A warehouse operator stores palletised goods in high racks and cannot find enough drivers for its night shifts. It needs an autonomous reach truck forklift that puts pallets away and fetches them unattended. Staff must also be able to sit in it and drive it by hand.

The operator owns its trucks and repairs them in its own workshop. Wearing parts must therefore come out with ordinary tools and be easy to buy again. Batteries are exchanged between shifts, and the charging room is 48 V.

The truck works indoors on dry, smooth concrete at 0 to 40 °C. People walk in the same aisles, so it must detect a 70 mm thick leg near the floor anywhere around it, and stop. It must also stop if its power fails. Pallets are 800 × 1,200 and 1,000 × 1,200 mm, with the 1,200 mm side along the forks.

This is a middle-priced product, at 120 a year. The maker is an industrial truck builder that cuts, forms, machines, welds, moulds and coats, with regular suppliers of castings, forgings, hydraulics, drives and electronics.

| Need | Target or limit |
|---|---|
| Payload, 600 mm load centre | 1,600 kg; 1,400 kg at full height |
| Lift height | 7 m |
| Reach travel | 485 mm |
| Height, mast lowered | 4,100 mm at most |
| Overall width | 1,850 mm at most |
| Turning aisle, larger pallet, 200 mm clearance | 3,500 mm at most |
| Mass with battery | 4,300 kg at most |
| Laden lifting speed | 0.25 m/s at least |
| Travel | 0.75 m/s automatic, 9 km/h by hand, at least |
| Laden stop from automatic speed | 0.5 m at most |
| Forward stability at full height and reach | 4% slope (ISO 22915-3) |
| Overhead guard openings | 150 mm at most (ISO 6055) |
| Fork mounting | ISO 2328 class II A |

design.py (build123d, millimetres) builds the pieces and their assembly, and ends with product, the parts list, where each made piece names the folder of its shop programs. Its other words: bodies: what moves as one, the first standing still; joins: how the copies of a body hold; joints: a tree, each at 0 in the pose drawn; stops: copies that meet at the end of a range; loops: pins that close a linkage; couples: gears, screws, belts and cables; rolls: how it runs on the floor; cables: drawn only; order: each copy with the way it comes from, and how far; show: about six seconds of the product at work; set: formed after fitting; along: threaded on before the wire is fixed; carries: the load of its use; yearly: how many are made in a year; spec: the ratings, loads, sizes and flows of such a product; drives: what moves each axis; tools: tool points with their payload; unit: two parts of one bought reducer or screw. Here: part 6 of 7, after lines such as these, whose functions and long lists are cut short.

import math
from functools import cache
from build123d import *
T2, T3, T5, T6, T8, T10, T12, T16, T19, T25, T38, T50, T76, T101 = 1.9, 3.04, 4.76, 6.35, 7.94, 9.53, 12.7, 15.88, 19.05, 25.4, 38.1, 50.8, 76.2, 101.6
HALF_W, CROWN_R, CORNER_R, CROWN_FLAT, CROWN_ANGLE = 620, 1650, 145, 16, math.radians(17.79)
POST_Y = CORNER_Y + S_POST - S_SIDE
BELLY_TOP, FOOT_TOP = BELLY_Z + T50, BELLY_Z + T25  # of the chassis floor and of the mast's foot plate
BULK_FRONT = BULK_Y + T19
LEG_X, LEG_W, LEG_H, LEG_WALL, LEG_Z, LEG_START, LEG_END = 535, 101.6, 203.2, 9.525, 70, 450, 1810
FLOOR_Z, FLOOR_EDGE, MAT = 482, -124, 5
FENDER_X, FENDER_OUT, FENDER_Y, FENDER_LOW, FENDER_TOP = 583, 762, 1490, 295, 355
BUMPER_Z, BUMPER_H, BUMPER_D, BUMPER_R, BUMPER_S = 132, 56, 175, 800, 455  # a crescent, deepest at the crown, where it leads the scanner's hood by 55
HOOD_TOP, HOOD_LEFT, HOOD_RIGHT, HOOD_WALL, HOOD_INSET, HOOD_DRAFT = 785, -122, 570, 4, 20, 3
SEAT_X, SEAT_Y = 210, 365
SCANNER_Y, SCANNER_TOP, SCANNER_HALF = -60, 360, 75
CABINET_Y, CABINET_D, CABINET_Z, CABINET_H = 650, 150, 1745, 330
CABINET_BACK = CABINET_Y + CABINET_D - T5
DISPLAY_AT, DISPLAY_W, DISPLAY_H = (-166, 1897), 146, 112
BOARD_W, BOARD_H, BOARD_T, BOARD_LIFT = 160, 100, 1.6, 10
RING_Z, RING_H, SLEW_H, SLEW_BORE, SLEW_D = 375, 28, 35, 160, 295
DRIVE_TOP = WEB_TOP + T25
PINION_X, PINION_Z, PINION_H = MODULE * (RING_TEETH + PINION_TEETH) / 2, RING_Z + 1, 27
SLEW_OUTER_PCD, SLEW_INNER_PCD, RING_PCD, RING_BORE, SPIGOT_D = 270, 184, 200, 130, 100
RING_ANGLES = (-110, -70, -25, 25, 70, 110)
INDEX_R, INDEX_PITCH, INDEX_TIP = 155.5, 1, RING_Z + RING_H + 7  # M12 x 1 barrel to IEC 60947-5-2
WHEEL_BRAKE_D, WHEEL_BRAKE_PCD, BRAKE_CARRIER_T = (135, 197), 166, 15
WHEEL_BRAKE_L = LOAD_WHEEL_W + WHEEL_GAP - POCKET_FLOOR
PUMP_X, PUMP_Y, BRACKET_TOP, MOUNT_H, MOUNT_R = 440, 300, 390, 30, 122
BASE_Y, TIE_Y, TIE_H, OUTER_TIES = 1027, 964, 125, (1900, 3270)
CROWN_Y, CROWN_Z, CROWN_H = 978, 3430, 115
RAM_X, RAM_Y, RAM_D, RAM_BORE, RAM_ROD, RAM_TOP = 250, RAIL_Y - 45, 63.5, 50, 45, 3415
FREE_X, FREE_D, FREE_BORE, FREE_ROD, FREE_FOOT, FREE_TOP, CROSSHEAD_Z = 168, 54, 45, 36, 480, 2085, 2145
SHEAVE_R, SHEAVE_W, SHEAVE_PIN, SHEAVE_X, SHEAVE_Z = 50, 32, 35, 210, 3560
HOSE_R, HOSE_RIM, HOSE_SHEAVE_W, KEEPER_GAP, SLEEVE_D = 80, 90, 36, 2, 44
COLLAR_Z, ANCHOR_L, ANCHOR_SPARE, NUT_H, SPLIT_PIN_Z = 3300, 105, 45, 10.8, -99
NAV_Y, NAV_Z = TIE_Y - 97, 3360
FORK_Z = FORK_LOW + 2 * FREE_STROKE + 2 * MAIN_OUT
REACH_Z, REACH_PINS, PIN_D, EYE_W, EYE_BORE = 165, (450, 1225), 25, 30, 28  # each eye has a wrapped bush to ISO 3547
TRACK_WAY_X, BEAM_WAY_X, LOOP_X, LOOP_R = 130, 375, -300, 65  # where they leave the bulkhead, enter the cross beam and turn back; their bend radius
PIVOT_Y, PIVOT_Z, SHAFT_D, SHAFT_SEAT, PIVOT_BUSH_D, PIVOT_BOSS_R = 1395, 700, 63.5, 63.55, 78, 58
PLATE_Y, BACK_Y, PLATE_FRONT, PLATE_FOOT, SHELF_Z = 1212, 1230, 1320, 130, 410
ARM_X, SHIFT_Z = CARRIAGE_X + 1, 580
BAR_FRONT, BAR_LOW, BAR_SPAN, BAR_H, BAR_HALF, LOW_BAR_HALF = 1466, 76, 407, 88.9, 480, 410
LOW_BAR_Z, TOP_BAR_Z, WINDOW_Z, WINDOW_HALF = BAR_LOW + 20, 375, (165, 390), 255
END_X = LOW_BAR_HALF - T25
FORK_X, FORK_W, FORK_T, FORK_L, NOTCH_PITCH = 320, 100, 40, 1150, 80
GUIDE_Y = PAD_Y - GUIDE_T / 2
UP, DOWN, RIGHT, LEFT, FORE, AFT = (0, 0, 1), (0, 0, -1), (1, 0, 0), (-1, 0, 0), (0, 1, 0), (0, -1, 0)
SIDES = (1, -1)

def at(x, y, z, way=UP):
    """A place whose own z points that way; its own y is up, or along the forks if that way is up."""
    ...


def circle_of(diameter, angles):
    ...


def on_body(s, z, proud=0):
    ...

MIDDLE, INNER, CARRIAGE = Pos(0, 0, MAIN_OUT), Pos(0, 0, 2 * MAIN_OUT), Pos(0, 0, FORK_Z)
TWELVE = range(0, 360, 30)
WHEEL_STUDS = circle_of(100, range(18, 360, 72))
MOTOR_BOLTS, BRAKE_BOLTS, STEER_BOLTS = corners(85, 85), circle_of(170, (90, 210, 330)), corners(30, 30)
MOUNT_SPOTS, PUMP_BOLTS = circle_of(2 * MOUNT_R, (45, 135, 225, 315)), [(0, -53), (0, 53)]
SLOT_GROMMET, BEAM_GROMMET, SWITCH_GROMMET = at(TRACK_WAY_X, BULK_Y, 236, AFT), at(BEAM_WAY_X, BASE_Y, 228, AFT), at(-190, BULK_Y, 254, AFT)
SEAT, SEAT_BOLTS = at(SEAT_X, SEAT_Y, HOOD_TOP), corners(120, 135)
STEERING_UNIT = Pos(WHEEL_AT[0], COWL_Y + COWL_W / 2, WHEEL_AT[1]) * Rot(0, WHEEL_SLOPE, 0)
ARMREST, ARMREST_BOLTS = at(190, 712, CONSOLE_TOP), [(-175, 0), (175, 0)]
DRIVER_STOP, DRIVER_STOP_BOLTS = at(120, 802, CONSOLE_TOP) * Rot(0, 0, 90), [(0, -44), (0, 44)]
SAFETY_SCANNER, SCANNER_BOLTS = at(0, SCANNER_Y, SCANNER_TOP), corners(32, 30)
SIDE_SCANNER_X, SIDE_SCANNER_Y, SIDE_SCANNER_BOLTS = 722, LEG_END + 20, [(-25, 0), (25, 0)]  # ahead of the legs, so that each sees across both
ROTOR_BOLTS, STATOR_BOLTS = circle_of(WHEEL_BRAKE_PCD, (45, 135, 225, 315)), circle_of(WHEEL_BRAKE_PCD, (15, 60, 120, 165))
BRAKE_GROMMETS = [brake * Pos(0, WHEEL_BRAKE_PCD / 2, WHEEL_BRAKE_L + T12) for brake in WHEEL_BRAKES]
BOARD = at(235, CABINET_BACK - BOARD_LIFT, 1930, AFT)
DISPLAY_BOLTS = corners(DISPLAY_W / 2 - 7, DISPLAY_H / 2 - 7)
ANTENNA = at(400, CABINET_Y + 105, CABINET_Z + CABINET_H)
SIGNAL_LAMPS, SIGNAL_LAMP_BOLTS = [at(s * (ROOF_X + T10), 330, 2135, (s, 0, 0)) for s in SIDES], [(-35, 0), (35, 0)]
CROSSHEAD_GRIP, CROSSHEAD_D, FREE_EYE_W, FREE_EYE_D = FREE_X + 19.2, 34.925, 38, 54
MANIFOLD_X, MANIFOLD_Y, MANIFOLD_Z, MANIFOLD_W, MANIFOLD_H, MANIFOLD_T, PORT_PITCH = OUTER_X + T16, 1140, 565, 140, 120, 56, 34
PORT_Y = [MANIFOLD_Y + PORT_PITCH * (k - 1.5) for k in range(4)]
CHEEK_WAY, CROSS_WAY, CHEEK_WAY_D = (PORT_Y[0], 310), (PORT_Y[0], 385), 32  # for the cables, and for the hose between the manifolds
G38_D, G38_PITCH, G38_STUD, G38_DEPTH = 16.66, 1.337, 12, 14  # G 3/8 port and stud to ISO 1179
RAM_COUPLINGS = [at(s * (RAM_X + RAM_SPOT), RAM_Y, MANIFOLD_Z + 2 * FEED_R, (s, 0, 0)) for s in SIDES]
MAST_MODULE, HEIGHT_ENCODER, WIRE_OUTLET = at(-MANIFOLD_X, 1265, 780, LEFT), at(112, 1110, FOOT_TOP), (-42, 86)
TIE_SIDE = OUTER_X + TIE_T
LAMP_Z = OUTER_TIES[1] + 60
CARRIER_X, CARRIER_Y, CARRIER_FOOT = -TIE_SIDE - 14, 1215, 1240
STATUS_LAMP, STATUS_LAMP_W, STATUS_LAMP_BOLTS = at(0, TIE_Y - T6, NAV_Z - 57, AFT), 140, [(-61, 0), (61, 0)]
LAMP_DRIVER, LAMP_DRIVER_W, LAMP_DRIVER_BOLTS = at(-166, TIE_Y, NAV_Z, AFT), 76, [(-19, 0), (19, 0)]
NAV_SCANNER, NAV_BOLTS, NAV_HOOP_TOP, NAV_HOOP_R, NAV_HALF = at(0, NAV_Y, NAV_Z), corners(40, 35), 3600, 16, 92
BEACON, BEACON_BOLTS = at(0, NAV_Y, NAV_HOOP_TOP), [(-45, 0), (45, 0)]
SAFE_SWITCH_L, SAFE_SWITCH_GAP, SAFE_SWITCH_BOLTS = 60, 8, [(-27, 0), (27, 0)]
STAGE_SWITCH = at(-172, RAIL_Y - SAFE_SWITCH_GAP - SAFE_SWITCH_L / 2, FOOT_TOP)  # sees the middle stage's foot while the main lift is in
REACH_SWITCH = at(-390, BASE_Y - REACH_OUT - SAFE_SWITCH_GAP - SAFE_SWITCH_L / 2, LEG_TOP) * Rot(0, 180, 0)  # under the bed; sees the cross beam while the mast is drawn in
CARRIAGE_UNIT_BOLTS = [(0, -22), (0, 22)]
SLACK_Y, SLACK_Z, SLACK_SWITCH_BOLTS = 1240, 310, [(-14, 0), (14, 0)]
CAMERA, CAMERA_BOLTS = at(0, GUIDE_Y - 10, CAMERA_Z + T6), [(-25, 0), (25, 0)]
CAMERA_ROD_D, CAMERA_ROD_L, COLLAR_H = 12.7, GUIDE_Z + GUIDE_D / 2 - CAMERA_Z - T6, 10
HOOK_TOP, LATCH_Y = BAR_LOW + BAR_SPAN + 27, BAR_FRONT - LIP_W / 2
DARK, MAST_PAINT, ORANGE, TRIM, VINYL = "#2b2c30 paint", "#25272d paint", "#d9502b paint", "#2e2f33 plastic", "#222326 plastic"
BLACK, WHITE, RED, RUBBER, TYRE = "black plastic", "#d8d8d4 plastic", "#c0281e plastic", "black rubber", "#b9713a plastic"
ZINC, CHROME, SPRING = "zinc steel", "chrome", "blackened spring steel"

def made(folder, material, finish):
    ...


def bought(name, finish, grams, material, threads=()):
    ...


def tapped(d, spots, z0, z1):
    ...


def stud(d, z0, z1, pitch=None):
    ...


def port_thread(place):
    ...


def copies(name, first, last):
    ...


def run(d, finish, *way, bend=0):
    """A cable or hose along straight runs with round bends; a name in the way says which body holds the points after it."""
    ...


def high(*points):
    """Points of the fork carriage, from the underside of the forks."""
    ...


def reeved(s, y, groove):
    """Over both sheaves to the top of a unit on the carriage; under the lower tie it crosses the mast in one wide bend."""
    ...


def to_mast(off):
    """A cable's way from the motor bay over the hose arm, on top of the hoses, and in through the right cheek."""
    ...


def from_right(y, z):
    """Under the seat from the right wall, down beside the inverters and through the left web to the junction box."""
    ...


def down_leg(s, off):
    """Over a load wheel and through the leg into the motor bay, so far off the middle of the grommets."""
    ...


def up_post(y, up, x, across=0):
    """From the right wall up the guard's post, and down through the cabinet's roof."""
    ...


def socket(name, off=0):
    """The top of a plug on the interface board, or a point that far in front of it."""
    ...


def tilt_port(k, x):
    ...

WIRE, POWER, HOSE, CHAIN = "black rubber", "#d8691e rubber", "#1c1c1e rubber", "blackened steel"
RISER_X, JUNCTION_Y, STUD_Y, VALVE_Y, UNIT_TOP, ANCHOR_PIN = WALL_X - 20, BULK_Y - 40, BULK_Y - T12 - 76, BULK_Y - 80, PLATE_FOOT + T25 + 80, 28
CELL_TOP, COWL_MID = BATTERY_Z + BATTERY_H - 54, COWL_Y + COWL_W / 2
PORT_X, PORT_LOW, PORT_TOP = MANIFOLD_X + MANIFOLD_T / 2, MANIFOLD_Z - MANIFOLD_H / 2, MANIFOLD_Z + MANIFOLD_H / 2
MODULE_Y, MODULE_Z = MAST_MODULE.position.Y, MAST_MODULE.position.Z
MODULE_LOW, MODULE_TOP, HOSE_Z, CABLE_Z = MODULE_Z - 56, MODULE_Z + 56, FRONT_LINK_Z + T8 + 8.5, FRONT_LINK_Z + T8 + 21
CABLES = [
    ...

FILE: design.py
    run(6, WIRE, (10, STUD_Y, 520), (10, 538, 520), (148, 538, 520), (148, STUD_Y, 520)),
    run(8, WIRE, (-8, STUD_Y, 520), (-8, 500, 520), (-8, 500, 360), (-380, 500, 360), (-380, 500, 255), (-380, JUNCTION_Y, 255)),
    run(6, WIRE, (-145, 590, 292), (-145, 565, 292), (-340, 565, 262), (-340, JUNCTION_Y, 262)),
    # horn, reach sensor, pedals, hand wheel, left stop button, rear scanner, bumper
    run(5, WIRE, (-150, 612, 160), (-180, 585, 160), (-180, 555, 235), (-365, 555, 235), (-365, JUNCTION_Y, 235)),
    run(5, WIRE, (-30, 560, REACH_Z), (-100, 540, REACH_Z), (-170, 540, 225), (-378, 540, 225), (-378, JUNCTION_Y, 225)),
    *[run(5, WIRE, (-465, y, FLOOR_Z + T6), (-465, y, 420), (x, 540, 240), (x, JUNCTION_Y, 240)) for x, y in ((-428, 330), (-438, 490))],
    run(6, WIRE, STEERING_UNIT.position, (STEERING_UNIT * Pos(0, 0, -60)).position, (-565, COWL_MID, 1120), (-565, COWL_MID, 900), (-575, 600, 620), (-575, 600, 400), (-440, 545, 205), (-440, JUNCTION_Y, 205)),
    run(6, WIRE, (-HALF_W, 300, 1195), (-585, 300, 1195), (-585, 300, 900), (-582, 594, 620), (-582, 594, 390), (-428, 535, 205), (-428, JUNCTION_Y, 205)),
    run(7, WIRE, (35, SCANNER_Y + 52, 300), (35, 22, 300), (-215, 36, 300), (-300, 55, 310), (-380, 125, 345), (-405, 415, 345), (-405, 520, 205), (-405, JUNCTION_Y, 205)),
    run(5, WIRE, on_body(-300, BUMPER_Z).position, on_body(-300, BUMPER_Z, -50).position, (-360, 115, 150), (-360, 115, 340), (-392, 410, 340), (-392, 520, 205), (-392, JUNCTION_Y, 205)),
    # right stop button, armrest, driver's stop button, seat switch, side scanners with the flank scanners on them, load wheel brakes, reach switch
    run(6, WIRE, (HALF_W, 300, 1195), (RISER_X, 300, 1195), (RISER_X, 300, 950), (RISER_X, 500, 850), *from_right(500, 245)),
    run(6, WIRE, ARMREST.position, (ARMREST * Pos(0, 0, -115)).position, (560, ARMREST.position.Y, 1180), (560, 605, 1180), (RISER_X, 580, 1080), (RISER_X, 510, 880), *from_right(510, 235)),
    run(6, WIRE, DRIVER_STOP.position, (DRIVER_STOP * Pos(0, 0, -125)).position, (560, DRIVER_STOP.position.Y, 1170), (560, 700, 1174), (560, 598, 1174), (RISER_X, 570, 1080), (RISER_X, 482, 880), *from_right(482, 205)),
    run(5, WIRE, (SEAT_X + 150, SEAT_Y + 180, HOOD_TOP + 160), (SEAT_X + 150, 596, HOOD_TOP + 160), (SEAT_X + 220, 596, 830), (RISER_X - 30, 520, 830), (RISER_X, 520, 830), *from_right(520, 215)),
    *[run(5, WIRE, (s * (FENDER_OUT + T12), 1540, 200), (s * SIDE_SCANNER_X, 1540, 200), (s * SIDE_SCANNER_X, 1580, 265), (s * SIDE_SCANNER_X, SIDE_SCANNER_Y - 38, 265)) for s in SIDES],
    run(6, WIRE, (700, SIDE_SCANNER_Y - 38, 275), *down_leg(1, 2), (RISER_X, LEG_START - 38, 600), (RISER_X, 490, 680), *from_right(490, 225)),
    run(6, WIRE, (-700, SIDE_SCANNER_Y - 38, 275), *down_leg(-1, 2), (-417, LEG_START - 38, 220), (-417, JUNCTION_Y, 220)),
    *[run(5, WIRE, (way * Pos(0, 0, -T12 - 8)).position, (way * Pos(0, 0, 20)).position, *down_leg(s, -2), *end)
      for s, way, end in zip(SIDES, BRAKE_GROMMETS, ([(RISER_X, LEG_START - 45, 600), (RISER_X, 455, 680), *from_right(455, 198)], [(-365, LEG_START - 45, 212), (-365, JUNCTION_Y, 212)]))],
    run(5, WIRE, *[(x, y, SWITCH_GROMMET.position.Z) for x, ys in ((REACH_SWITCH.position.X, (REACH_SWITCH.position.Y - SAFE_SWITCH_L / 2, BULK_FRONT + 26)),
                                                                 (SWITCH_GROMMET.position.X, (BULK_FRONT + 26, 574)), (-366, (574, JUNCTION_Y))) for y in ys]),
    # conduit from the right stop station to the post
    run(22, WIRE, (HALF_W + 32, 300, 1268), (HALF_W + 32, 300, 1440), (HALF_W - 8, POST_Y + 20, 1540), (HALF_W - 8, POST_Y, 1555), bend=200),
    # supply, signal and safety harnesses: up the right post to the cabinet
    *[run(d, WIRE, *from_right(y, z)[::-1], *up_post(y, up, x), *end)
      for d, y, z, up, x, end in ((11, 535, 258, 222, 523, [(360, 715, 2025), socket("supply", 60), socket("supply")]),
                                  (7, 462, 278, 247, 498, [(400, 720, 2025), (360, 712, 1960), socket("truck", 75), socket("truck")]),
                                  (9, 475, 268, 236, 507, [(120, 668, 2025), (60, 668, 2025), (60, 668, 1892), (60, CABINET_BACK - 100, 1892)]))],
    # Ethernet from the mast module to the radio's switch, and the radio's coax
    run(7, WIRE, (475, CABINET_BACK - 50, 1902), (475, 700, 1902), (515, 700, 1950), *up_post(445, 210, 515, 14)[::-1], (RISER_X, 445, 742), (-55, 445, 742), (-55, 445, 254),
        *to_mast(8), (-400, CHEEK_WAY[0], CHEEK_WAY[1] + 8), (-400, MODULE_Y + 17, 420), (-400, MODULE_Y + 17, MODULE_Z), (-MANIFOLD_X - 45, MODULE_Y + 17, MODULE_Z), bend=LOOP_R),
    run(5, WIRE, (405, CABINET_BACK - 50, 1902), (405, 720, 1902), (400, 720, 2000), (ANTENNA * Pos(0, 0, -45)).position, (ANTENNA * Pos(0, 0, -16)).position),
    # signal lamps
    *[run(4, WIRE, (BOARD * Pos(40 + 4 * k, -40, BOARD_T + 10)).position, (275 + 4 * k, 700, 1890), (500, 715, 1990), (505 + 8 * k, 715, 2050), (505 + 8 * k, 715, 2105), (x, 690, 2105), (x, 330, 2105), (x, 330, 2135), lamp.position)
      for k, (lamp, x) in enumerate(zip(SIGNAL_LAMPS, (530, -530)))],
    # in the cabinet: board to computer, safety controller and radio; computer to radio and display
    run(6, WIRE, socket("computer"), socket("computer", 35), (150, 740, 2040), (-330, 760, 2045), (-330, 760, 2010)),
    run(6, WIRE, socket("safety"), socket("safety", 103), (20, 672, 1892), (20, CABINET_BACK - 100, 1892)),
    run(6, WIRE, socket("radio"), socket("radio", 88), (420, 687, 1902), (420, CABINET_BACK - 50, 1902)),
    run(6, WIRE, (460, CABINET_BACK - 50, 1902), (460, 720, 1902), (460, 760, 1810), (-400, 760, 1810), (-400, 760, 1850)),
    run(6, WIRE, (-280, 760, 1897), (DISPLAY_AT[0], 760, 1897), (DISPLAY_AT[0], CABINET_Y + 12, 1897)),
    # the stage switch's own cable
    run(6, WIRE, (-375, JUNCTION_Y - 10, 182), (-375, 545, 182), (-270, 545, 245), (-130, 545, 245), *to_mast(-8), (STAGE_SWITCH.position.X, CHEEK_WAY[0], CHEEK_WAY[1] - 8),
        *[(STAGE_SWITCH * Pos(0, -SAFE_SWITCH_L / 2 - back, 20)).position for back in (35, 0)], bend=LOOP_R),
    # to the mast module, and on to encoder, pressure sensor, carriage, scanner, work lamps, beacon and status lamp
    run(8, WIRE, (-360, JUNCTION_Y - 10, 182), (-360, 530, 182), (-270, 530, 235), (-130, 530, 235), *to_mast(0),
        (-390, *CHEEK_WAY), (-345, MODULE_Y + 25, 400), (-345, MODULE_Y + 25, MODULE_LOW), bend=LOOP_R),
    run(5, WIRE, "mast", (-345, MODULE_Y - 20, MODULE_LOW), (-345, MODULE_Y - 20, 420), (-345, CHEEK_WAY[0] + 6, CHEEK_WAY[1] - 8), (-120, CHEEK_WAY[0] + 6, CHEEK_WAY[1] - 8),
        (205, 1085, 280), (205, 1110, 155), (162, 1110, 155)),
    run(5, WIRE, "mast", (-PORT_X, MODULE_Y - 35, MODULE_LOW), (-PORT_X, MODULE_Y - 35, MODULE_LOW - 25), (-PORT_X, PORT_Y[3], PORT_TOP + 25), (-PORT_X, PORT_Y[3], PORT_TOP)),
    run(10, WIRE, "mast", (-PORT_X, MODULE_Y - 33, MODULE_TOP), (-PORT_X, MODULE_Y - 33, MODULE_TOP + 60), *reeved(-1, PORT_Y[2], 1), bend=HOSE_R),
    run(8, WIRE, "mast", (-338, MODULE_Y - 12, MODULE_TOP), (CARRIER_X, CARRIER_Y - 12, 1150), (CARRIER_X, CARRIER_Y - 12, NAV_Z + 65), (CARRIER_X, NAV_Y + 45, NAV_Z + 65), (-58, NAV_Y + 45, NAV_Z + 65)),
    run(6, WIRE, "mast", (-345, MODULE_Y + 12, MODULE_TOP), (CARRIER_X, CARRIER_Y + 12, 1150), (CARRIER_X, CARRIER_Y + 12, LAMP_Z + 75), (CARRIER_X - 8, 1150, LAMP_Z + 75), (CARRIER_X - 8, 1130, LAMP_Z + 13)),
    run(5, WIRE, "mast", *[(s * (TIE_SIDE + 17), y, LAMP_Z + z) for s in (-1, 1) for y, z in ((1115, 0), (TIE_Y - 24, 0), (TIE_Y - 24, 72))[::-s]]),
    run(5, WIRE, "mast", (-58, NAV_Y + 45, NAV_Z + 85), (-86, NAV_Y + 45, NAV_Z + 85), (-86, NAV_Y + 45, NAV_HOOP_TOP + 10), (-61, NAV_Y + 45, NAV_HOOP_TOP + 10)),
    run(5, WIRE, "mast", (-350, MODULE_Y, MODULE_TOP), (CARRIER_X - 4, CARRIER_Y, 1150), (CARRIER_X - 4, CARRIER_Y, NAV_Z + 55), (CARRIER_X + 8, TIE_Y - 8, NAV_Z + 55), (-250, TIE_Y - 8, NAV_Z + 55), (-250, TIE_Y - 8, NAV_Z),
        (LAMP_DRIVER * Pos(-LAMP_DRIVER_W / 2, 0, 8)).position),
    run(4, WIRE, "mast", (LAMP_DRIVER * Pos(20, -27, 8)).position, (LAMP_DRIVER * Pos(20, -57, 12)).position, (STATUS_LAMP * Pos(-STATUS_LAMP_W / 2, 0, 6)).position),
    run(1, "steel", "mast", (HEIGHT_ENCODER * Pos(*WIRE_OUTLET, 28)).position, "carriage", (HEIGHT_ENCODER * Pos(*WIRE_OUTLET, FORK_Z + PLATE_FOOT - FOOT_TOP)).position),
    # carriage module: slack chain switches, selector valve, tilt sensor, shift sensor, pallet camera, tip sensors, pallet switch
    run(4, WIRE, "carriage", *high((100, SLACK_Y + 18, SLACK_Z - 15), (100, SLACK_Y + 18, UNIT_TOP))),
    run(4, WIRE, "carriage", *high((-104, SLACK_Y - 15, SLACK_Z - 15), (-104, SLACK_Y - 15, 268), (20, SLACK_Y - 15, 268), (52, SLACK_Y + 2, 268), (52, SLACK_Y + 2, UNIT_TOP))),
    run(6, WIRE, "carriage", *high((-45, 1275, 175), (45, 1275, 175))),
    run(5, WIRE, "carriage", (65, tilt_port(0, 0)[1], FORK_Z + UNIT_TOP), tilt_port(0, 65), "tilt barrel", tilt_port(0, 38)),
    run(5, WIRE, "carriage", *high((95, 1301, 222), (95, 1332, 222)), "cradle", *high((108, 1345, 420), (108, 1345, SHIFT_Z), (108, PIVOT_Y - 25, SHIFT_Z))),
    run(6, WIRE, "carriage", *high((62, 1301, 175), (62, 1335, 175)), "cradle", *high((62, 1340, 110)), "camera slide", *high((62, GUIDE_Y - 15, -70), (42, GUIDE_Y - 15, -70))),
    *[run(4, WIRE, "fork frame", *high(*start, (56, 1435, start[-1][2])), "cradle", *high((56, 1390, 270)), "carriage", *high((54, 1335, z), (54, 1301, z)))
      for start, z in (*[([(s * (FORK_X - FORK_W / 2), BAR_FRONT + 15, 330), (s * 235, BAR_FRONT + 15, 330), (s * 235, 1435, 330)], 218 + 6 * s) for s in SIDES],
                       ([(0, 1435, LOW_BAR_Z + BAR_H + 40), (0, 1435, 300)], 200))],
]


STAGES = ["mast", "middle stage", "inner stage", "carriage"]
SHEAVE_BODIES = ["middle stage"] * 2 + ["crosshead"] * 2
PIVOT = CARRIAGE * at(0, PIVOT_Y, PIVOT_Z, RIGHT)

product = {
    "name": "Autonomous reach truck",
    "yearly": 120,
    "pieces": {
        # chassis weldment
        "Belly plate": made("belly_plate", "structural steel S355", DARK),
        "Counterweight": made("counterweight", "mild steel S235", DARK),
        "Skirt": made("skirt", "mild steel S235", DARK),
        "Right wall": made("right_wall", "mild steel S235", ORANGE),
        "Left wall": made("left_wall", "mild steel S235", ORANGE),
        "Hip panel": made("hip_panel", "mild steel S235", DARK),
        "Right post": made("right_post", "structural steel S355", DARK),
        "Left post": made("left_post", "structural steel S355", DARK),
        "Roof beam": made("roof_beam", "structural steel S355", DARK),
        "Roof side": made("roof_side", "structural steel S355", DARK),
        "Roof slat": made("roof_slat", "structural steel S355", DARK),
        "Bulkhead": made("bulkhead", "structural steel S355", DARK),
        "Drive web": made("drive_web", "structural steel S355", DARK),
        "Leg": made("leg", "structural steel S355", DARK),
        "Leg cap": made("leg_cap", "mild steel S235", DARK),
        "Leg end": made("leg_end", "structural steel S355", DARK),
        "Wheel cheek": made("wheel_cheek", "structural steel S355", DARK),
        "Reach track": made("reach_track", "structural steel S355", DARK),
        "Track bearer": made("track_bearer", "structural steel S355", DARK),
        "Reach stop": made("reach_stop", "structural steel S355", DARK),
        "Right fender": made("right_fender", "mild steel S235", DARK),
        "Left fender": made("left_fender", "mild steel S235", DARK),
        "Inner cheek": made("inner_cheek", "mild steel S235", DARK),
        "Outer cheek": made("outer_cheek", "mild steel S235", DARK),
        "Scanner arm": made("scanner_arm", "mild steel S235", DARK),
        "Side rail": made("side_rail", "mild steel S235", DARK),
        "Battery bed": made("battery_bed", "structural steel S355", DARK),
        "Battery keeper": made("battery_keeper", "mild steel S235", DARK),
        "Deck": made("deck", "mild steel S235", DARK),
        "Floor post": made("floor_post", "mild steel S235", DARK),
        "Reach lug": made("reach_lug", "structural steel S355", DARK),
        "Pump shelf": made("pump_shelf", "mild steel S235", DARK),
        "Pump stand": made("pump_stand", "mild steel S235", DARK),
        "Scanner hood": made("scanner_hood", "mild steel S235", DARK),
        "Scanner roof": made("scanner_roof", "mild steel S235", DARK),
        "Stop screw": {"bought": "ISO4762 M8x35"},
        "Buffer": bought("rubber bump stop 30 x 31, M8 stud", RUBBER, 40, "rubber", [stud(8, 0, -16)]),
        "Cap grommet": bought("snap-in cable grommet for a 20 mm hole in 6 mm plate", RUBBER, 2, "rubber NBR"),
        "End grommet": bought("snap-in cable grommet for a 20 mm hole", RUBBER, 4, "rubber NBR"),
        "Slot grommet": bought("snap-in oval grommet for a 90 x 50 slot", RUBBER, 18, "rubber NBR"),
        "Switch grommet": bought("snap-in cable grommet for a 20 mm hole in 19 mm plate", RUBBER, 3, "rubber NBR"),
        "Lead grommet": bought("snap-in oval grommet for a 110 x 64 slot", RUBBER, 24, "rubber NBR"),
        # load wheels
        "Wheel hub": made("wheel_hub", "structural steel S355", "grey paint"),
        "Load tyre": bought("press-on polyurethane tyre 285 x 110 on a steel band, 2,600 kg", TYRE, 4800, "polyurethane on steel"),
        "Wheel bearing outer": bought("deep groove ball bearing 6310-2RS, 50 x 110 x 27", "steel", 600, "bearing steel"),
        "Wheel bearing inner": bought("deep groove ball bearing 6310-2RS, 50 x 110 x 27", "steel", 480, "bearing steel"),
        "Axle": made("axle", "alloy steel 42CrMo4", ZINC),
        "Wheel spacer": made("wheel_spacer", "mild steel S235", ZINC),
        "Axle shims": bought("pack of shim rings DIN 988 50 x 62, 0.1 to 1 thick, 2 nominal", "steel", 16, "steel"),
        "Bearing sleeve": made("bearing_sleeve", "mild steel S235", ZINC),
        "Axle screw": {"bought": "ISO4762 M8x20"},
        "Wheel brake stator": bought("spring-applied multi-disc load wheel brake 375 N m, 24 V 40 W", ZINC, 3200, "steel", tapped(10, STATOR_BOLTS, WHEEL_BRAKE_L, WHEEL_BRAKE_L - 16)),
        "Wheel brake rotor": bought("spring-applied multi-disc load wheel brake 375 N m, 24 V 40 W", "steel", 1500, "steel", tapped(8, ROTOR_BOLTS, 0, BRAKE_CARRIER_T)),
        "Brake rotor screw": {"bought": "ISO10642 M8x80"},
        "Brake stator screw": {"bought": "ISO4762 M10x25"},
        "Brake grommet": bought("snap-in cable grommet for a 20 mm hole in 13 mm plate", RUBBER, 3, "rubber NBR"),
        # drive unit
        "Drive plate": made("drive_plate", "structural steel S355", DARK),
        "Bearing spacer": made("bearing_spacer", "mild steel S235", ZINC),
        "Slewing inner ring": bought("bolted crossed roller bearing 160 x 295 x 35, static 173 kN", "ground steel", 4854, "bearing steel", tapped(10, circle_of(SLEW_INNER_PCD, TWELVE), SLEW_H, 0)),
        "Slewing outer ring": bought("bolted crossed roller bearing 160 x 295 x 35, static 173 kN", "ground steel", 6546, "bearing steel"),
        "Ring gear": made("ring_gear", "alloy steel 42CrMo4", "blackened steel"),
        "Gearbox housing": bought("helical and spiral bevel wheel gearbox 20:1, oil bath, taper roller bearings, 950 N m driving, 2,000 braking", "black paint", 27000, "cast iron", tapped(10, circle_of(RING_PCD, RING_ANGLES), RING_Z, RING_Z - 24)),
        "Gearbox input": bought("helical and spiral bevel wheel gearbox 20:1, oil bath, taper roller bearings, 950 N m driving, 2,000 braking", "steel", 600, "steel"),
        "Gearbox lay shaft": bought("helical and spiral bevel wheel gearbox 20:1, oil bath, taper roller bearings, 950 N m driving, 2,000 braking", "steel", 3000, "steel"),
        "Gearbox output": bought("helical and spiral bevel wheel gearbox 20:1, oil bath, taper roller bearings, 950 N m driving, 2,000 braking", "steel", 8500, "steel", tapped(12, WHEEL_STUDS, 0, -15.9)),
        "Drive rim": bought("drive wheel 343 x 140, polyurethane on a steel rim, five holes, 2,800 kg", "grey paint", 15000, "steel"),
        "Drive tyre": bought("drive wheel 343 x 140, polyurethane on a steel rim, five holes, 2,800 kg", TYRE, 6100, "polyurethane"),
        "Traction stator": bought("AC traction motor 48 V 6.4 kW, 3,300 rpm, 47 N m peak, with two-channel encoder bearing", "black paint", 24000, "steel"),
        "Traction shield": bought("AC traction motor 48 V 6.4 kW, 3,300 rpm, 47 N m peak, with two-channel encoder bearing", "aluminium", 3500, "aluminium", tapped(8, BRAKE_BOLTS, 65, 45)),
        "Traction rotor": bought("AC traction motor 48 V 6.4 kW, 3,300 rpm, 47 N m peak, with two-channel encoder bearing", "steel", 11500, "steel"),
        "Brake body": bought("spring-applied disc brake 50 N m, 24 V 40 W, with two-channel speed encoder", ZINC, 8600, "steel"),
        "Brake disc": bought("spring-applied disc brake 50 N m, 24 V 40 W, with two-channel speed encoder", BLACK, 800, "steel"),
        "Steering motor": bought("AC steering motor 48 V 0.6 kW with 45:1 planetary reducer and absolute encoder", "aluminium", 9500, "aluminium", tapped(8, STEER_BOLTS, 0, 18)),
        "Steering output": bought("AC steering motor 48 V 0.6 kW with 45:1 planetary reducer and absolute encoder", "steel", 750, "steel", tapped(8, [(0, 0)], PINION_Z - DRIVE_TOP + 0.5, PINION_Z - DRIVE_TOP + 22)),
        "Pinion": made("pinion", "case-hardening steel 16MnCr5", "steel"),
        "Key": bought("round-ended drive key 8 x 7 x 25, steel C45", "steel", 10, "steel C45"),
        "End washer": made("end_washer", "mild steel S235", ZINC),
        "Pinion screw": {"bought": "ISO4762 M8x20"},
        "Index switch": bought("inductive proximity switch M12 x 1, 24 V", "nickel", 30, "brass", [stud(12, 0, INDEX_TIP - DRIVE_TOP, INDEX_PITCH)]),
        "Index screw": {"bought": "ISO4762 M5x10"},
        "Wheel screw": {"bought": "ISO4762 M12x30"},
        "Ring screw": {"bought": "ISO4762 M10x30"},
        "Outer ring screw": {"bought": "ISO4762 M10x45"},
        "Inner ring screw": {"bought": "ISO4762 M10x45"},
        "Motor screw": {"bought": "ISO4762 M10x35"},
        "Brake screw": {"bought": "ISO4762 M8x75"},
        "Steering motor screw": {"bought": "ISO4762 M8x40"},
        "Drive plate screw": {"bought": "ISO4762 M12x50"},
        # hydraulic unit
        "Pump motor": bought("AC pump motor 48 V 11 kW S3 15%, 2,800 rpm, with speed encoder", "aluminium", 48000, "steel", tapped(10, PUMP_BOLTS, 0, 22)),
        "Gear pump": bought("gear pump 16 cm3, 210 bar, SAE A flange", "aluminium", 3900, "aluminium"),
        "Rubber mount": bought("rubber mount 40 x 30, M8 stud and tapped hole", RUBBER, 81, "rubber on steel plates", [stud(8, 0, -12)] + tapped(8, [(0, 0)], MOUNT_H, MOUNT_H - 10)),
        "Mount screw": {"bought": "ISO4762 M8x20"},
        "Pump screw": {"bought": "ISO4762 M10x30"},
        "Tank": made("tank", "HDPE", "#d9d6c8 plastic"),
        "Tank clamp": made("tank_clamp", "mild steel S235", ZINC),
        "Clamp screw": {"bought": "ISO4762 M6x16"},
        "Tank pad": bought("self-adhesive foam rubber pad, 10 thick", RUBBER, 3, "foam rubber NBR"),
        "Return filter": bought("tank-top return filter 60 l/min, 10 micron, with gasket, down pipe and diffuser", "aluminium", 1100, "aluminium"),
        "Filter screw": {"bought": "ISO7380 M5x20", "finish": "blackened steel"},
        "Filler cap": bought("snap-in filler neck with its screw cap and breather", RED, 60, "PA6"),
        "Tank outlet": bought("snap-in suction stub with sealing grommet, 25 mm hose", BLACK, 25, "PA6"),
        "Rivet nut": {**bought("knurled blind rivet nut M5, closed end, grip 4 to 6", ZINC, 3, "steel", tapped(5, [(0, 0)], -6.5, -17)), "set": True},
        "Valve block": bought("proportional valve block, four sections, 24 V, relief 190 bar, lowering flow regulator", ZINC, 9500, "steel"),
        "Valve screw": {"bought": "ISO4762 M8x25"},
        # power and control on the bulkhead
        "Battery tray": bought("lead traction battery 48 V 465 Ah, 24 cells in a steel tray with two draw lugs", "grey paint", 120000, "steel"),
        "Battery cells": bought("lead traction battery 48 V 465 Ah, 24 cells in a steel tray with two draw lugs", BLACK, 660000, "lead cells in PP"),
        "Slide strip": made("slide_strip", "acetal (POM)", BLACK),
        "Strip screw": {"bought": "ISO10642 M5x12"},
        "Battery pin": bought("detent pin 12 x 40 with ring, stainless, 68 kN double shear", "stainless steel", 60, "stainless steel 304"),
        "Heat plate": made("heat_plate", "aluminium 6061-T6", "aluminium"),
        "Inverter": bought("AC motor inverter 48 V 450 A, CAN, with key and precharge input and valve outputs", BLACK, 4100, "aluminium"),
        "Inverter screw": {"bought": "ISO4762 M6x35"},
        "Steering driver": bought("steering controller 48 V 70 A with its 50 A fuse, two channels, CAN", BLACK, 1100, "aluminium"),
        "Converter": bought("isolated DC converter 48 V to 24 V 20 A", "aluminium", 1300, "aluminium"),
        "Contactor": bought("main contactor 48 V 400 A, 24 V coil", BLACK, 900, "PA6"),
        "Fuse": bought("fuse block 80 V with a slow 300 A main fuse and a 15 A control fuse", "grey plastic", 180, "PA6"),
        "Battery plug": bought("battery connector DIN 43589 320 A, mated pair", BLACK, 750, "PA6"),
        "Horn": bought("disc horn 24 V 0.5 A", BLACK, 300, "steel"),
        "Junction box": bought("sealed junction box with plug sockets, 24 V fuses, key relay and two safety relays", "grey plastic", 500, "PA6"),
        "Bulkhead screw": {"bought": "ISO4762 M6x16"},
        # cab
        "Floor plate": made("floor_plate", "mild steel S235", DARK),
        "Floor mat": made("floor_mat", "rubber NBR", "#4a4a45 rubber"),
        "Floor screw": {"bought": "ISO7380 M8x20", "finish": "blackened steel"},
        "Pedal": bought("sealed floor pedal with Hall sensor, 24 V", RUBBER, 700, "PA6-GF30"),
        "Pedal screw": {"bought": "ISO4762 M6x10"},
        "Kick panel": made("kick_panel", "mild steel S235", DARK),
        "Kick panel screw": {"bought": "ISO7380 M6x16", "finish": "blackened steel"},
        "Seat plate": made("seat_plate", "mild steel S235", DARK),
        "Motor hood": made("motor_hood", "ABS", TRIM),
        "Fan": bought("axial fan 120 x 120 x 38, 24 V 7 W, 185 m3/h", BLACK, 304, "PBT-GF30"),
        "Fan screw": {"bought": "ISO7380 M4x16", "finish": "blackened steel"},
        "Fan nut": {"bought": "ISO4032 M4"},
        "Seat base": bought("suspension seat with seat switch, on slides of 210 mm travel, its height set over 80 mm", RUBBER, 14000, "steel", tapped(8, SEAT_BOLTS, 0, 20)),
        "Seat cushion": bought("suspension seat with seat switch, on slides of 210 mm travel, its height set over 80 mm", VINYL, 4500, "vinyl over a steel pan"),
        "Seat back": bought("suspension seat with seat switch, on slides of 210 mm travel, its height set over 80 mm", VINYL, 5500, "vinyl over a steel pan"),
        "Seat screw": {"bought": "ISO4762 M8x30"},
        "Seat plate screw": {"bought": "ISO4762 M10x25"},
        "Steering cowl": made("steering_cowl", "HDPE", TRIM),
        "Cowl screw": {"bought": "ISO7380 M5x20", "finish": "blackened steel"},
        "Steering sensor": bought("steer-by-wire hand wheel 184 mm with knob, two-channel sensor and friction brake", BLACK, 600, "PA6-GF30"),
        "Steering wheel": bought("steer-by-wire hand wheel 184 mm with knob, two-channel sensor and friction brake", BLACK, 550, "PA6-GF30"),
        "Steering unit screw": {"bought": "ISO7380 M5x20", "finish": "blackened steel"},
        "Console": made("console", "HDPE", TRIM),
        "Console screw": {"bought": "ISO7380 M5x20", "finish": "blackened steel"},
        "Armrest": bought("armrest with four fingertip levers, CAN", "#6d7078 plastic", 1200, "PA6"),
        "Armrest screw": {"bought": "ISO7380 M5x20", "finish": "blackened steel"},
        "Mast screen": made("mast_screen", "acrylic", "clear"),
        "Screen screw": {"bought": "ISO7380 M5x20", "finish": "blackened steel"},
        "Stop station": bought("stop station: mushroom button 2 NC, key switch, start and reset buttons", "#8c8f96 plastic", 420, "PC"),
        "Stop button": bought("stop station: mushroom button 2 NC, key switch, start and reset buttons", RED, 20, "PA6"),
        "Push buttons": bought("stop station: mushroom button 2 NC, key switch, start and reset buttons", BLACK, 40, "PA6"),
        "Station screw": {"bought": "ISO4762 M5x10"},
        "Driver stop box": bought("emergency stop button 2 NC, twist release, in a low box", BLACK, 140, "PC"),
        "Driver stop button": bought("emergency stop button 2 NC, twist release, in a low box", RED, 20, "PA6"),
        "Driver stop screw": {"bought": "ISO7380 M5x20", "finish": "blackened steel"},
        "Signal lamp": bought("LED turn signal lamp, 24 V 3 W", "#a9aaa6 plastic", 300, "PC", tapped(5, SIGNAL_LAMP_BOLTS, 0, 12)),
        "Signal lamp screw": {"bought": "ISO7380 M5x20", "finish": "blackened steel"},
        # sensors on the body
        "Safety scanner": bought("safety laser scanner 270 degrees, 3 m field, 24 V", BLACK, 1200, "aluminium", tapped(5, SCANNER_BOLTS, 0, -12)),
        "Scanner screw": {"bought": "ISO4762 M5x12"},
        "Bumper": bought("curved safety bumper on its aluminium carrier, 8k2, trips in 10 mm and gives 60", RUBBER, 4200, "aluminium in an EPDM skin"),
        "Bumper screw": {"bought": "ISO4762 M6x20"},
        "Side scanner": bought("compact safety laser scanner 270 degrees, 3 m field, 24 V", BLACK, 600, "aluminium", tapped(5, SIDE_SCANNER_BOLTS, 0, -10)),
        "Side scanner screw": {"bought": "ISO4762 M5x12"},
        "Leg sensor": bought("miniature safety laser scanner 270 degrees, 3 m field, 24 V, guest of the side scanner", BLACK, 480, "aluminium"),
        "Leg sensor screw": {"bought": "ISO4762 M6x16"},
        # control cabinet
        "Cabinet": made("cabinet", "mild steel S235", DARK),
        "Cabinet end": made("cabinet_end", "mild steel S235", DARK),
        "Cabinet lid": made("cabinet_lid", "steel DC01", DARK),
        "Cabinet screw": {"bought": "ISO7380 M8x20", "finish": "blackened steel"},
        "Lid screw": {"bought": "ISO7380 M4x8", "finish": "blackened steel"},
        "Computer": bought("fanless guidance computer with inertial unit, 24 V 60 W", "aluminium", 3200, "aluminium"),
        "Safety controller": bought("safety controller, 24 V, 28 safe inputs, speed monitor, 4 safe outputs", "yellow plastic", 600, "PC"),
        "Radio": bought("wireless client with Ethernet switch, 24 V 6 W", "aluminium", 450, "aluminium"),
        "Antenna": bought("WLAN dome antenna, M12 stud", BLACK, 90, "PC", [stud(12, 0, -16)]),
        "Antenna nut": {"bought": "ISO4035 M12"},
        "Cabinet unit screw": {"bought": "ISO4762 M4x8"},
        "Interface board": made("interface_board", "FR4", "green"),
        "Standoff": bought("hexagon spacer M3 x 10, male and female", "brass", 2, "brass", [stud(3, 0, -5)] + tapped(3, [(0, 0)], BOARD_LIFT, 2)),
        "Board screw": {"bought": "ISO4762 M3x6"},

        "Display": bought("touch display 5.7 inch, 24 V", "#7d7f88 plastic", 450, "PC", tapped(4, DISPLAY_BOLTS, 0, 10)),
        "Display screw": {"bought": "ISO4762 M4x8"},
        # reach carriage and outer stage
        "Foot plate": made("foot_plate", "structural steel S355", MAST_PAINT),
        "Side beam": made("side_beam", "structural steel S355", MAST_PAINT),
        "Cross beam": made("cross_beam", "structural steel S355", MAST_PAINT),
        "Beam grommet": bought("snap-in oval grommet for a 90 x 34 slot in 25 mm plate", RUBBER, 20, "rubber NBR"),
        "Draw lug": made("draw_lug", "structural steel S355", MAST_PAINT),
        "Beam gusset": made("beam_gusset", "structural steel S355", MAST_PAINT),
        "Box lid": made("box_lid", "structural steel S355", MAST_PAINT),
        "Mast lug": made("mast_lug", "structural steel S355", MAST_PAINT),
        "Mast cheek": made("mast_cheek", "structural steel S355", MAST_PAINT),
        "Outer rail": made("outer_rail", "structural steel S355", MAST_PAINT),
        "Outer tie": made("outer_tie", "mild steel S235", MAST_PAINT),
        "Top tie": made("top_tie", "mild steel S235", MAST_PAINT),
        "Ram collar": made("ram_collar", "structural steel S355", MAST_PAINT),
        "Reach barrel": bought("double-acting hydraulic cylinder 50/30 x 485, eyes for 25 mm pins, 210 bar, with rod-side pipe and linear position sensor", "black paint", 5800, "steel"),
        "Reach rod": bought("double-acting hydraulic cylinder 50/30 x 485, eyes for 25 mm pins, 210 bar, with rod-side pipe and linear position sensor", CHROME, 4300, "steel"),
        "Cylinder pin": made("cylinder_pin", "alloy steel 42CrMo4", CHROME),
        "Eye bush": bought("wrapped composite bush 25 x 28 x 30", "tin-plated steel", 28, "mild steel strip with sintered bronze and PTFE lining"),
        "Pin clip": bought("shaft circlip DIN 471 25 x 1.2, groove 23.9 x 1.3", SPRING, 1.9, "spring steel"),
        "Ram barrel": bought("single-acting lift cylinder, 45 mm ram, 2,055 stroke, 210 bar, with hose-burst valve", "black paint", 32000, "steel",
                             [*tapped(12, [(0, 0)], 0, 28), port_thread(Pos(-RAM_X, -RAM_Y, -FOOT_TOP) * RAM_COUPLINGS[0])]),
        "Ram rod": bought("single-acting lift cylinder, 45 mm ram, 2,055 stroke, 210 bar, with hose-burst valve", CHROME, 27000, "steel", tapped(12, [(0, 0)], CROWN_Z - FOOT_TOP, CROWN_Z - FOOT_TOP - 28)),
        "Ram foot screw": {"bought": "ISO10642 M12x45"},
        "Ram screw": {"bought": "ISO4762 M12x55"},
        "Cylinder screw": {"bought": "ISO4762 M12x45"},
        "Manifold": bought("hydraulic manifold block, seven ports G 3/8 at 34 centres or more, with plugs and pressure sensor", ZINC, 6400, "steel", [port_thread(at(0, 0, MANIFOLD_T))]),
        "Manifold screw": {"bought": "ISO4762 M8x70"},
        "Ram coupling": bought("long straight stud coupling 12L x G 3/8 with swivel hose end, 315 bar", ZINC, 360, "steel", [stud(G38_D, 0, -G38_STUD, G38_PITCH)]),
        "Manifold coupling": bought("straight stud coupling 12L x G 3/8 with swivel hose end, 315 bar", ZINC, 130, "steel", [stud(G38_D, 0, -G38_STUD, G38_PITCH)]),
        "Cheek grommet": bought("snap-in cable grommet for a 32 mm hole in 16 mm plate", RUBBER, 6, "rubber NBR"),
        "Height encoder": bought("draw-wire encoder 10 m, CAN, 24 V", "aluminium", 1500, "aluminium"),
        "Mast module": bought("sealed junction and I/O module, CAN and Ethernet, 24 V", BLACK, 450, "PA6"),
        "Mast unit screw": {"bought": "ISO4762 M6x16"},
        "Stage switch": bought("fail-safe inductive switch, PL e, two safe outputs, 24 V, straight plug", "yellow plastic", 220, "PBT-GF30"),
        "Reach switch": bought("fail-safe inductive switch, PL e, two safe outputs, 24 V, fixed lead", "yellow plastic", 220, "PBT-GF30"),
        "Safe switch screw": {"bought": "ISO4762 M5x12"},
        "Hose guard": made("hose_guard", "aluminium 5052-H32", "aluminium"),
        "Hose guard screw": {"bought": "ISO7380 M6x16", "finish": "blackened steel"},
        "Cable carrier": bought("linked cable carrier 48 x 28 on its rail", BLACK, 1900, "PA6"),
        "Carrier screw": {"bought": "ISO4762 M6x16"},
        "Scanner shelf": made("scanner_shelf", "mild steel S235", MAST_PAINT),
        "Scanner hoop": made("scanner_hoop", "mild steel S235", MAST_PAINT),
        "Shelf screw": {"bought": "ISO4762 M8x20"},
        "Navigation scanner": bought("navigation laser scanner 360 degrees, 70 m, Ethernet, 24 V 36 W", "#2a5cae paint", 1900, "aluminium", tapped(6, NAV_BOLTS, 0, 14)),
        "Scanner head": bought("navigation laser scanner 360 degrees, 70 m, Ethernet, 24 V 36 W", BLACK, 500, "PC"),
        "Navigation screw": {"bought": "ISO4762 M6x16"},
        "Beacon": bought("LED warning beacon, 24 V 6 W", RED, 450, "PC", tapped(6, BEACON_BOLTS, 0, 14)),
        "Beacon screw": {"bought": "ISO4762 M6x16"},
        "Work lamp": bought("LED work lamp, 24 V 10 W", "#8c8f96 paint", 400, "aluminium"),
        "Lamp screw": {"bought": "ISO4762 M6x16"},
        "Status lamp": bought("LED status light bar, 6 W", WHITE, 80, "PC"),
        "Lamp driver": bought("LED driver in a finned case, 24 V 10 W", "aluminium", 150, "aluminium"),
        "Status screw": {"bought": "ISO4762 M4x12"},
        # hose arm
        "Rear link": made("rear_link", "structural steel S355", MAST_PAINT),
        "Front link": made("front_link", "structural steel S355", MAST_PAINT),
        "Arm lug": made("arm_lug", "structural steel S355", MAST_PAINT),
        "Arm bush": bought("flanged plain bush 20 x 23 x 21.5, flange 30, plastic", "dark grey plastic", 3.79, "filled pa6 with solid lubricant"),
        "Arm sleeve": made("arm_sleeve", "stainless steel 303", "steel"),
        "Arm screw": {"bought": "ISO4762 M8x40"},
        "Hose saddle": made("hose_saddle", "acetal (POM)", BLACK),
        "Saddle screw": {"bought": "ISO4762 M5x40"},
        # middle stage
        "Middle rail": made("middle_rail", "structural steel S355", MAST_PAINT),
        "Middle foot": made("middle_foot", "structural steel S355", MAST_PAINT),
        "Middle tie": made("middle_tie", "structural steel S355", MAST_PAINT),
        "Middle brace": made("middle_brace", "mild steel S235", MAST_PAINT),
        "Hose keeper": made("hose_keeper", "mild steel S235", MAST_PAINT),
        "Ram seat": made("ram_seat", "structural steel S355", MAST_PAINT),
        "Sheave lug": made("sheave_lug", "structural steel S355", MAST_PAINT),
        "Sheave pin": made("sheave_pin", "alloy steel 42CrMo4", ZINC),
        # inner stage
        "Inner rail": made("inner_rail", "structural steel S355", MAST_PAINT),
        "Lower tie": made("lower_tie", "structural steel S355", MAST_PAINT),
        "Upper tie": made("upper_tie", "structural steel S355", MAST_PAINT),
        "Inner cap": made("inner_cap", "structural steel S355", MAST_PAINT),
        "Cylinder bracket": made("cylinder_bracket", "structural steel S355", MAST_PAINT),
        "Free-lift barrel": bought("single-acting free-lift cylinder 45/36 x 1,420, cushioned, 210 bar, with hose-burst valve", "black paint", 10500, "steel", tapped(12, [(0, 0)], 0, 28)),
        "Free-lift rod": bought("single-acting free-lift cylinder 45/36 x 1,420, cushioned, 210 bar, with hose-burst valve", CHROME, 13000, "steel", tapped(8, [(0, 0)], CROSSHEAD_Z - FREE_FOOT + FREE_EYE_D / 2, CROSSHEAD_Z - FREE_FOOT + SHEAVE_PIN / 2)),
        "Crosshead screw": {"bought": "ISO4026 M8x10"},
        "Crosshead": made("crosshead", "alloy steel 42CrMo4", CHROME),
        "Crosshead sleeve": made("crosshead_sleeve", "mild steel S235", MAST_PAINT),
        "Crosshead keeper": made("crosshead_keeper", "mild steel S235", MAST_PAINT),
        "Sleeve screw": {"bought": "ISO4026 M6x6"},
        "Crosshead spacer": made("crosshead_spacer", "mild steel S235", ZINC),
        # sheaves, chain anchors and rollers
        "Chain sheave": made("chain_sheave", "steel C45", "blackened steel"),
        "Sheave bush": bought("wrapped composite bush 35 x 39 x 30", "tin-plated steel", 52, "mild steel strip with sintered bronze and PTFE lining"),
        "Hose sheave": made("hose_sheave", "acetal (POM)", BLACK),
        "Sheave clip": bought("shaft circlip DIN 471 35 x 1.5, groove 33 x 1.6", SPRING, 4, "spring steel"),
        "Chain anchor": bought("anchor bolt M12 grade 10.9 for leaf chain BL544, with its pin", ZINC, 175, "alloy steel", [stud(12, 0, -ANCHOR_L)]),
        "Anchor nut": bought("full hexagon nut ISO 4032 M12, class 10, proof load 88 kN", ZINC, 15, "steel", tapped(12, [(0, 0)], 0, NUT_H)),
        "Jam nut": {"bought": "ISO4035 M12"},
        "Check nut": {"bought": "ISO4035 M12"},
        "Split pin": {**bought("split pin ISO1234 3.2 x 20, zinc-plated steel", ZINC, 1.4, "mild steel"), "set": True},
        "Roller stub": made("roller_stub", "structural steel S355", "steel"),
        "Roller inner ring": bought("sealed mast roller bearing 50 x 126.2 x 34, static 110 kN, graded from 125.2 to 127.2", "steel", 560, "bearing steel"),
        "Roller": bought("sealed mast roller bearing 50 x 126.2 x 34, static 110 kN, graded from 125.2 to 127.2", "steel", 1900, "bearing steel"),
        "Roller clip": bought("shaft circlip DIN 471 50 x 2, groove 47 x 2.15", SPRING, 10, "spring steel"),
        "Pad shims": bought("pack of shim washers 13 x 40, 0.2 to 0.5 thick, 1 nominal", "steel", 9, "steel"),
        "Side pad": made("side_pad", "acetal (POM)", WHITE),
        # fork carriage
        "Carriage plate": made("carriage_plate", "structural steel S355", MAST_PAINT),
        "Carriage foot": made("carriage_foot", "structural steel S355", MAST_PAINT),
        "Carriage shelf": made("carriage_shelf", "structural steel S355", MAST_PAINT),
        "Carriage back": made("carriage_back", "structural steel S355", MAST_PAINT),
        "Upper tilt lug": made("upper_tilt_lug", "structural steel S355", MAST_PAINT),
        "Selector valve": bought("solenoid valve block for tilt and side shift, 24 V, 210 bar, 25 l/min", ZINC, 2400, "steel", tapped(6, CARRIAGE_UNIT_BOLTS, 0, 16)),
        "Carriage module": bought("sealed I/O module, CAN and Ethernet, 24 V", BLACK, 350, "PA6", tapped(6, CARRIAGE_UNIT_BOLTS, 0, 16)),
        "Carriage unit screw": {"bought": "ISO4762 M6x35"},
        "Slack chain switch": bought("safety limit switch with sprung roller lever, two contacts, 24 V", "yellow plastic", 110, "PA6"),
        "Chain switch screw": {"bought": "ISO4762 M5x20"},
        "Tilt barrel": bought("double-acting tilt cylinder 63/35 x 32, eyes for 25 mm pins, 210 bar, with load-holding valve and position sensor", "black paint", 3200, "steel"),
        "Tilt rod": bought("double-acting tilt cylinder 63/35 x 32, eyes for 25 mm pins, 210 bar, with load-holding valve and position sensor", CHROME, 1600, "steel"),
        "Cradle arm": made("cradle_arm", "structural steel S355", MAST_PAINT),
        "Pad plate": made("pad_plate", "structural steel S355", MAST_PAINT),
        "Lower tilt lug": made("lower_tilt_lug", "structural steel S355", MAST_PAINT),
        "Wear pad": made("wear_pad", "acetal (POM)", WHITE),
        "Wear pad screw": {"bought": "ISO10642 M5x16"},
        "Pivot bush": made("pivot_bush", "phosphor bronze", "bronze"),
        "Grease nipple": bought("straight cone grease nipple M6 x 1 to DIN 71412", ZINC, 3.1, "steel", [stud(6, 0, -5.5)]),
        "Shift barrel": bought("double-acting side-shift cylinder 40/25 x 120, front flange, 210 bar, with position sensor", "black paint", 3000, "steel"),
        "Shift rod": bought("double-acting side-shift cylinder 40/25 x 120, front flange, 210 bar, with position sensor", CHROME, 1800, "steel", tapped(12, [(0, 0)], END_X - ARM_X - T25, END_X - ARM_X - T25 - 28)),
        "Shift cylinder screw": {"bought": "ISO4762 M8x30"},
        "Shift rod screw": {"bought": "ISO4762 M12x45"},
        "Shift shaft": made("shift_shaft", "hardened shaft steel", CHROME),
        "Shaft cap": made("shaft_cap", "mild steel S235", ZINC),
        "Shaft screw": {"bought": "ISO4762 M12x30"},
        "Frame end": made("frame_end", "structural steel S355", MAST_PAINT),
        "Fork plate": made("fork_plate", "structural steel S355", MAST_PAINT),
        "Upper bar": made("upper_bar", "structural steel S355", MAST_PAINT),
        "Lower bar": made("lower_bar", "structural steel S355", MAST_PAINT),
        "Fork": bought("forged fork arm ISO 2330, class II A, 100 x 40 x 1,150, 1,000 kg at 600, with photoelectric tip sensor 24 V", "#74776f paint", 46500, "alloy steel",
                       tapped(16, [(0, LATCH_Y)], BAR_LOW + BAR_SPAN, HOOK_TOP)),
        "Tip sensor": bought("forged fork arm ISO 2330, class II A, 100 x 40 x 1,150, 1,000 kg at 600, with photoelectric tip sensor 24 V", BLACK, 15, "PC"),
        "Pallet switch": bought("laser pallet-seated switch, 24 V", BLACK, 60, "PC"),
        "Pallet switch screw": {"bought": "ISO4762 M5x12"},
        "Latch pin": bought("sprung fork latch pin M16", ZINC, 60, "steel", [stud(16, 0, -26)]),
        "Backrest hoop": made("backrest_hoop", "mild steel S235", MAST_PAINT),
        "Backrest rail": made("backrest_rail", "mild steel S235", MAST_PAINT),
        "Backrest bar": made("backrest_bar", "mild steel S235", MAST_PAINT),
        "Backrest prong": made("backrest_prong", "mild steel S235", MAST_PAINT),
        "Backrest screw": {"bought": "ISO4762 M12x35"},
        # pallet camera on its slide
        "Rod guide": made("rod_guide", "acetal (POM)", WHITE),
        "Guide sleeve": bought("flanged compression limiter 6.6 x 9 x 30", ZINC, 8, "steel"),
        "Guide screw": {"bought": "ISO4762 M6x45"},
        "Camera rod": made("camera_rod", "stainless steel 303", "stainless steel"),
        "Camera bar": made("camera_bar", "mild steel S235", MAST_PAINT),
        "Pallet camera": bought("3D pallet camera, Ethernet, 24 V", "aluminium", 450, "aluminium", tapped(6, CAMERA_BOLTS, 0, 14)),
        "Camera screw": {"bought": "ISO10642 M6x16"},
        "Camera wheel": bought("polyurethane wheel 64 x 18 on two ball bearings, 6 mm bore", BLACK, 55, "polyurethane"),
        "Camera wheel hub": bought("polyurethane wheel 64 x 18 on two ball bearings, 6 mm bore", "steel", 24, "bearing steel"),
        "Camera wheel screw": {"bought": "ISO7380 M6x30", "finish": "blackened steel"},
        "Rod collar": bought("set collar for a 12.7 rod, 24 x 10", "blackened steel", 25, "steel", [{**stud(5, 0, 0), "male": False, "from": [0, -12, COLLAR_H / 2], "to": [0, -CAMERA_ROD_D / 2, COLLAR_H / 2]}]),
        "Collar screw": {"bought": "ISO4026 M5x6"},
        "Rod washer": bought("plain washer ISO 7093, 6.4 x 18 x 1.6", ZINC, 3, "steel"),
        "Rod screw": {"bought": "ISO4762 M6x12"},
    },
    "bodies": {
        "chassis": ["Belly plate-1"],
        "right wheel": ["Wheel hub-1", "Load tyre-1", "Wheel bearing outer-1", "Wheel bearing outer-2", "Wheel brake rotor-1", *copies("Brake rotor screw", 1, 4)],
        "left wheel": ["Wheel hub-2", "Load tyre-2", "Wheel bearing outer-3", "Wheel bearing outer-4", "Wheel brake rotor-2", *copies("Brake rotor screw", 5, 8)],
        "steered unit": ["Slewing outer ring-1", "Ring gear-1", "Gearbox housing-1", "Index screw-1", *copies("Ring screw", 1, 6),
            *copies("Outer ring screw", 1, 12)],
        "traction rotor": ["Gearbox input-1", "Traction rotor-1", "Brake disc-1"],
        "lay shaft": ["Gearbox lay shaft-1"],
        "drive wheel": ["Gearbox output-1", "Drive rim-1", "Drive tyre-1", *copies("Wheel screw", 1, 5)],
        "steering pinion": ["Steering output-1", "Pinion-1", "Key-1", "End washer-1", "Pinion screw-1"],
        "hand wheel": ["Steering wheel-1"],
        "mast": ["Foot plate-1", "Side beam-1", "Side beam-2", "Cross beam-1", "Beam gusset-1", "Beam gusset-2", "Mast lug-1", "Mast lug-2",
            "Mast cheek-1", "Mast cheek-2", "Outer rail-1", "Outer rail-2", "Outer tie-1", "Top tie-1", "Ram collar-1", "Ram collar-2", "Cylinder pin-2",
            "Pin clip-2", "Ram barrel-1", "Ram barrel-2", "Ram foot screw-1", "Ram foot screw-2", "Manifold-1", "Manifold-2", *copies("Manifold screw", 1, 4),
            "Height encoder-1", "Mast module-1", *copies("Mast unit screw", 1, 4), "Hose guard-1", "Hose guard screw-1", "Hose guard screw-2", "Cable carrier-1",
            "Carrier screw-1", "Carrier screw-2", "Scanner shelf-1", "Scanner hoop-1", *copies("Shelf screw", 1, 4), "Navigation scanner-1", "Scanner head-1",
            *copies("Navigation screw", 1, 4), "Beacon-1", "Beacon screw-1", "Beacon screw-2", "Work lamp-1", "Work lamp-2", *copies("Lamp screw", 1, 4),
            "Chain anchor-1", "Chain anchor-2", "Anchor nut-1", "Anchor nut-2", "Jam nut-1", "Jam nut-2", *copies("Check nut", 1, 2), *copies("Split pin", 1, 2),
            "Box lid-1", "Box lid-2", *copies("Ram coupling", 1, 2), *copies("Manifold coupling", 1, 2), *copies("Cheek grommet", 1, 4), "Stage switch-1", *copies("Safe switch screw", 1, 2),
            "Status lamp-1", "Lamp driver-1", *copies("Status screw", 1, 4), "Arm lug-3", "Arm bush-3",
            "Beam grommet-1", "Draw lug-1", "Draw lug-2", *copies("Roller stub", 1, 4),
            *copies("Roller inner ring", 1, 4), *copies("Roller clip", 1, 4), *copies("Pad shims", 1, 4), *copies("Side pad", 1, 4)],
        "reach barrel": ["Reach barrel-1", "Eye bush-1"],
        "reach rod": ["Reach rod-1", "Eye bush-2"],
        "rear link": ["Rear link-1", "Arm sleeve-1", "Arm screw-1", "Arm lug-2", "Arm bush-2", *copies("Hose saddle", 1, 3), *copies("Saddle screw", 1, 6)],
        "front link": ["Front link-1", *copies("Arm sleeve", 2, 3), *copies("Arm screw", 2, 3), *copies("Hose saddle", 4, 5), *copies("Saddle screw", 7, 10)],
        "carriage": ["Cylinder pin-3", "Pin clip-3", "Chain anchor-7", "Chain anchor-8", "Anchor nut-7", "Anchor nut-8", "Jam nut-3", "Jam nut-4", *copies("Check nut", 7, 8), *copies("Split pin", 7, 8),
            *copies("Roller stub", 13, 16), *copies("Roller inner ring", 13, 16), *copies("Roller clip", 13, 16), *copies("Pad shims", 13, 16), *copies("Side pad", 13, 16),
            "Carriage plate-1", "Carriage plate-2", "Carriage foot-1", "Carriage shelf-1", "Carriage back-1", "Upper tilt lug-1", "Upper tilt lug-2",
            "Selector valve-1", "Carriage module-1", *copies("Carriage unit screw", 1, 4), "Grease nipple-3", "Grease nipple-4", *copies("Slack chain switch", 1, 2), *copies("Chain switch screw", 1, 4)],
        "cradle": ["Cylinder pin-4", "Pin clip-4", "Cradle arm-1", "Cradle arm-2", "Pad plate-1", "Lower tilt lug-1", "Lower tilt lug-2", "Wear pad-1",
            *copies("Wear pad screw", 1, 3), "Pivot bush-1", "Pivot bush-2", "Grease nipple-1", "Grease nipple-2", "Shift barrel-1", "Shift cylinder screw-1", "Shift cylinder screw-2",
            "Rod guide-1", "Rod guide-2", *copies("Guide sleeve", 1, 4), *copies("Guide screw", 1, 4)],
        "middle stage": ["Ram rod-1", "Ram rod-2", "Ram screw-1", "Ram screw-2", "Middle rail-1", "Middle rail-2", "Middle foot-1", "Middle tie-1", "Middle brace-1", "Hose keeper-1", "Hose keeper-2",
            "Ram seat-1", "Ram seat-2", "Sheave lug-1", "Sheave lug-2", "Sheave pin-1", "Sheave pin-2", "Sheave clip-1", "Sheave clip-2",
            *copies("Roller stub", 5, 8), *copies("Roller inner ring", 5, 8), *copies("Roller clip", 5, 8), *copies("Pad shims", 5, 8), *copies("Side pad", 5, 8)],
        "inner stage": ["Cylinder screw-1", "Cylinder screw-2", "Inner rail-1", "Inner rail-2", "Lower tie-1", "Upper tie-1", "Inner cap-1",
            "Cylinder bracket-1", "Cylinder bracket-2", "Free-lift barrel-1", "Free-lift barrel-2", *copies("Chain anchor", 3, 6), *copies("Anchor nut", 3, 6),
            *copies("Check nut", 3, 6), *copies("Split pin", 3, 6),
            *copies("Roller stub", 9, 12), *copies("Roller inner ring", 9, 12), *copies("Roller clip", 9, 12), *copies("Pad shims", 9, 12), *copies("Side pad", 9, 12)],
        "crosshead": ["Free-lift rod-1", "Free-lift rod-2", "Crosshead screw-1", "Crosshead screw-2", "Crosshead-1", "Crosshead sleeve-1", "Crosshead keeper-1", "Sleeve screw-1",
            "Crosshead spacer-1", "Crosshead spacer-2", "Sheave clip-3", "Sheave clip-4"],
        "tilt barrel": ["Tilt barrel-1", "Eye bush-3"],
        "tilt rod": ["Tilt rod-1", "Eye bush-4"],
        "fork frame": ["Shift rod-1", "Shift rod screw-1", "Shift shaft-1", "Shaft cap-1", "Shaft cap-2", "Shaft screw-1", "Shaft screw-2",
            "Frame end-1", "Frame end-2", "Fork plate-1", "Upper bar-1", "Lower bar-1", "Fork-1", "Fork-2", "Latch pin-1", "Latch pin-2", "Backrest hoop-1",
            "Backrest rail-1", "Backrest prong-1", *copies("Backrest bar", 1, 4), *copies("Backrest screw", 1, 4), "Tip sensor-1", "Tip sensor-2", "Pallet switch-1", *copies("Pallet switch screw", 1, 2)],
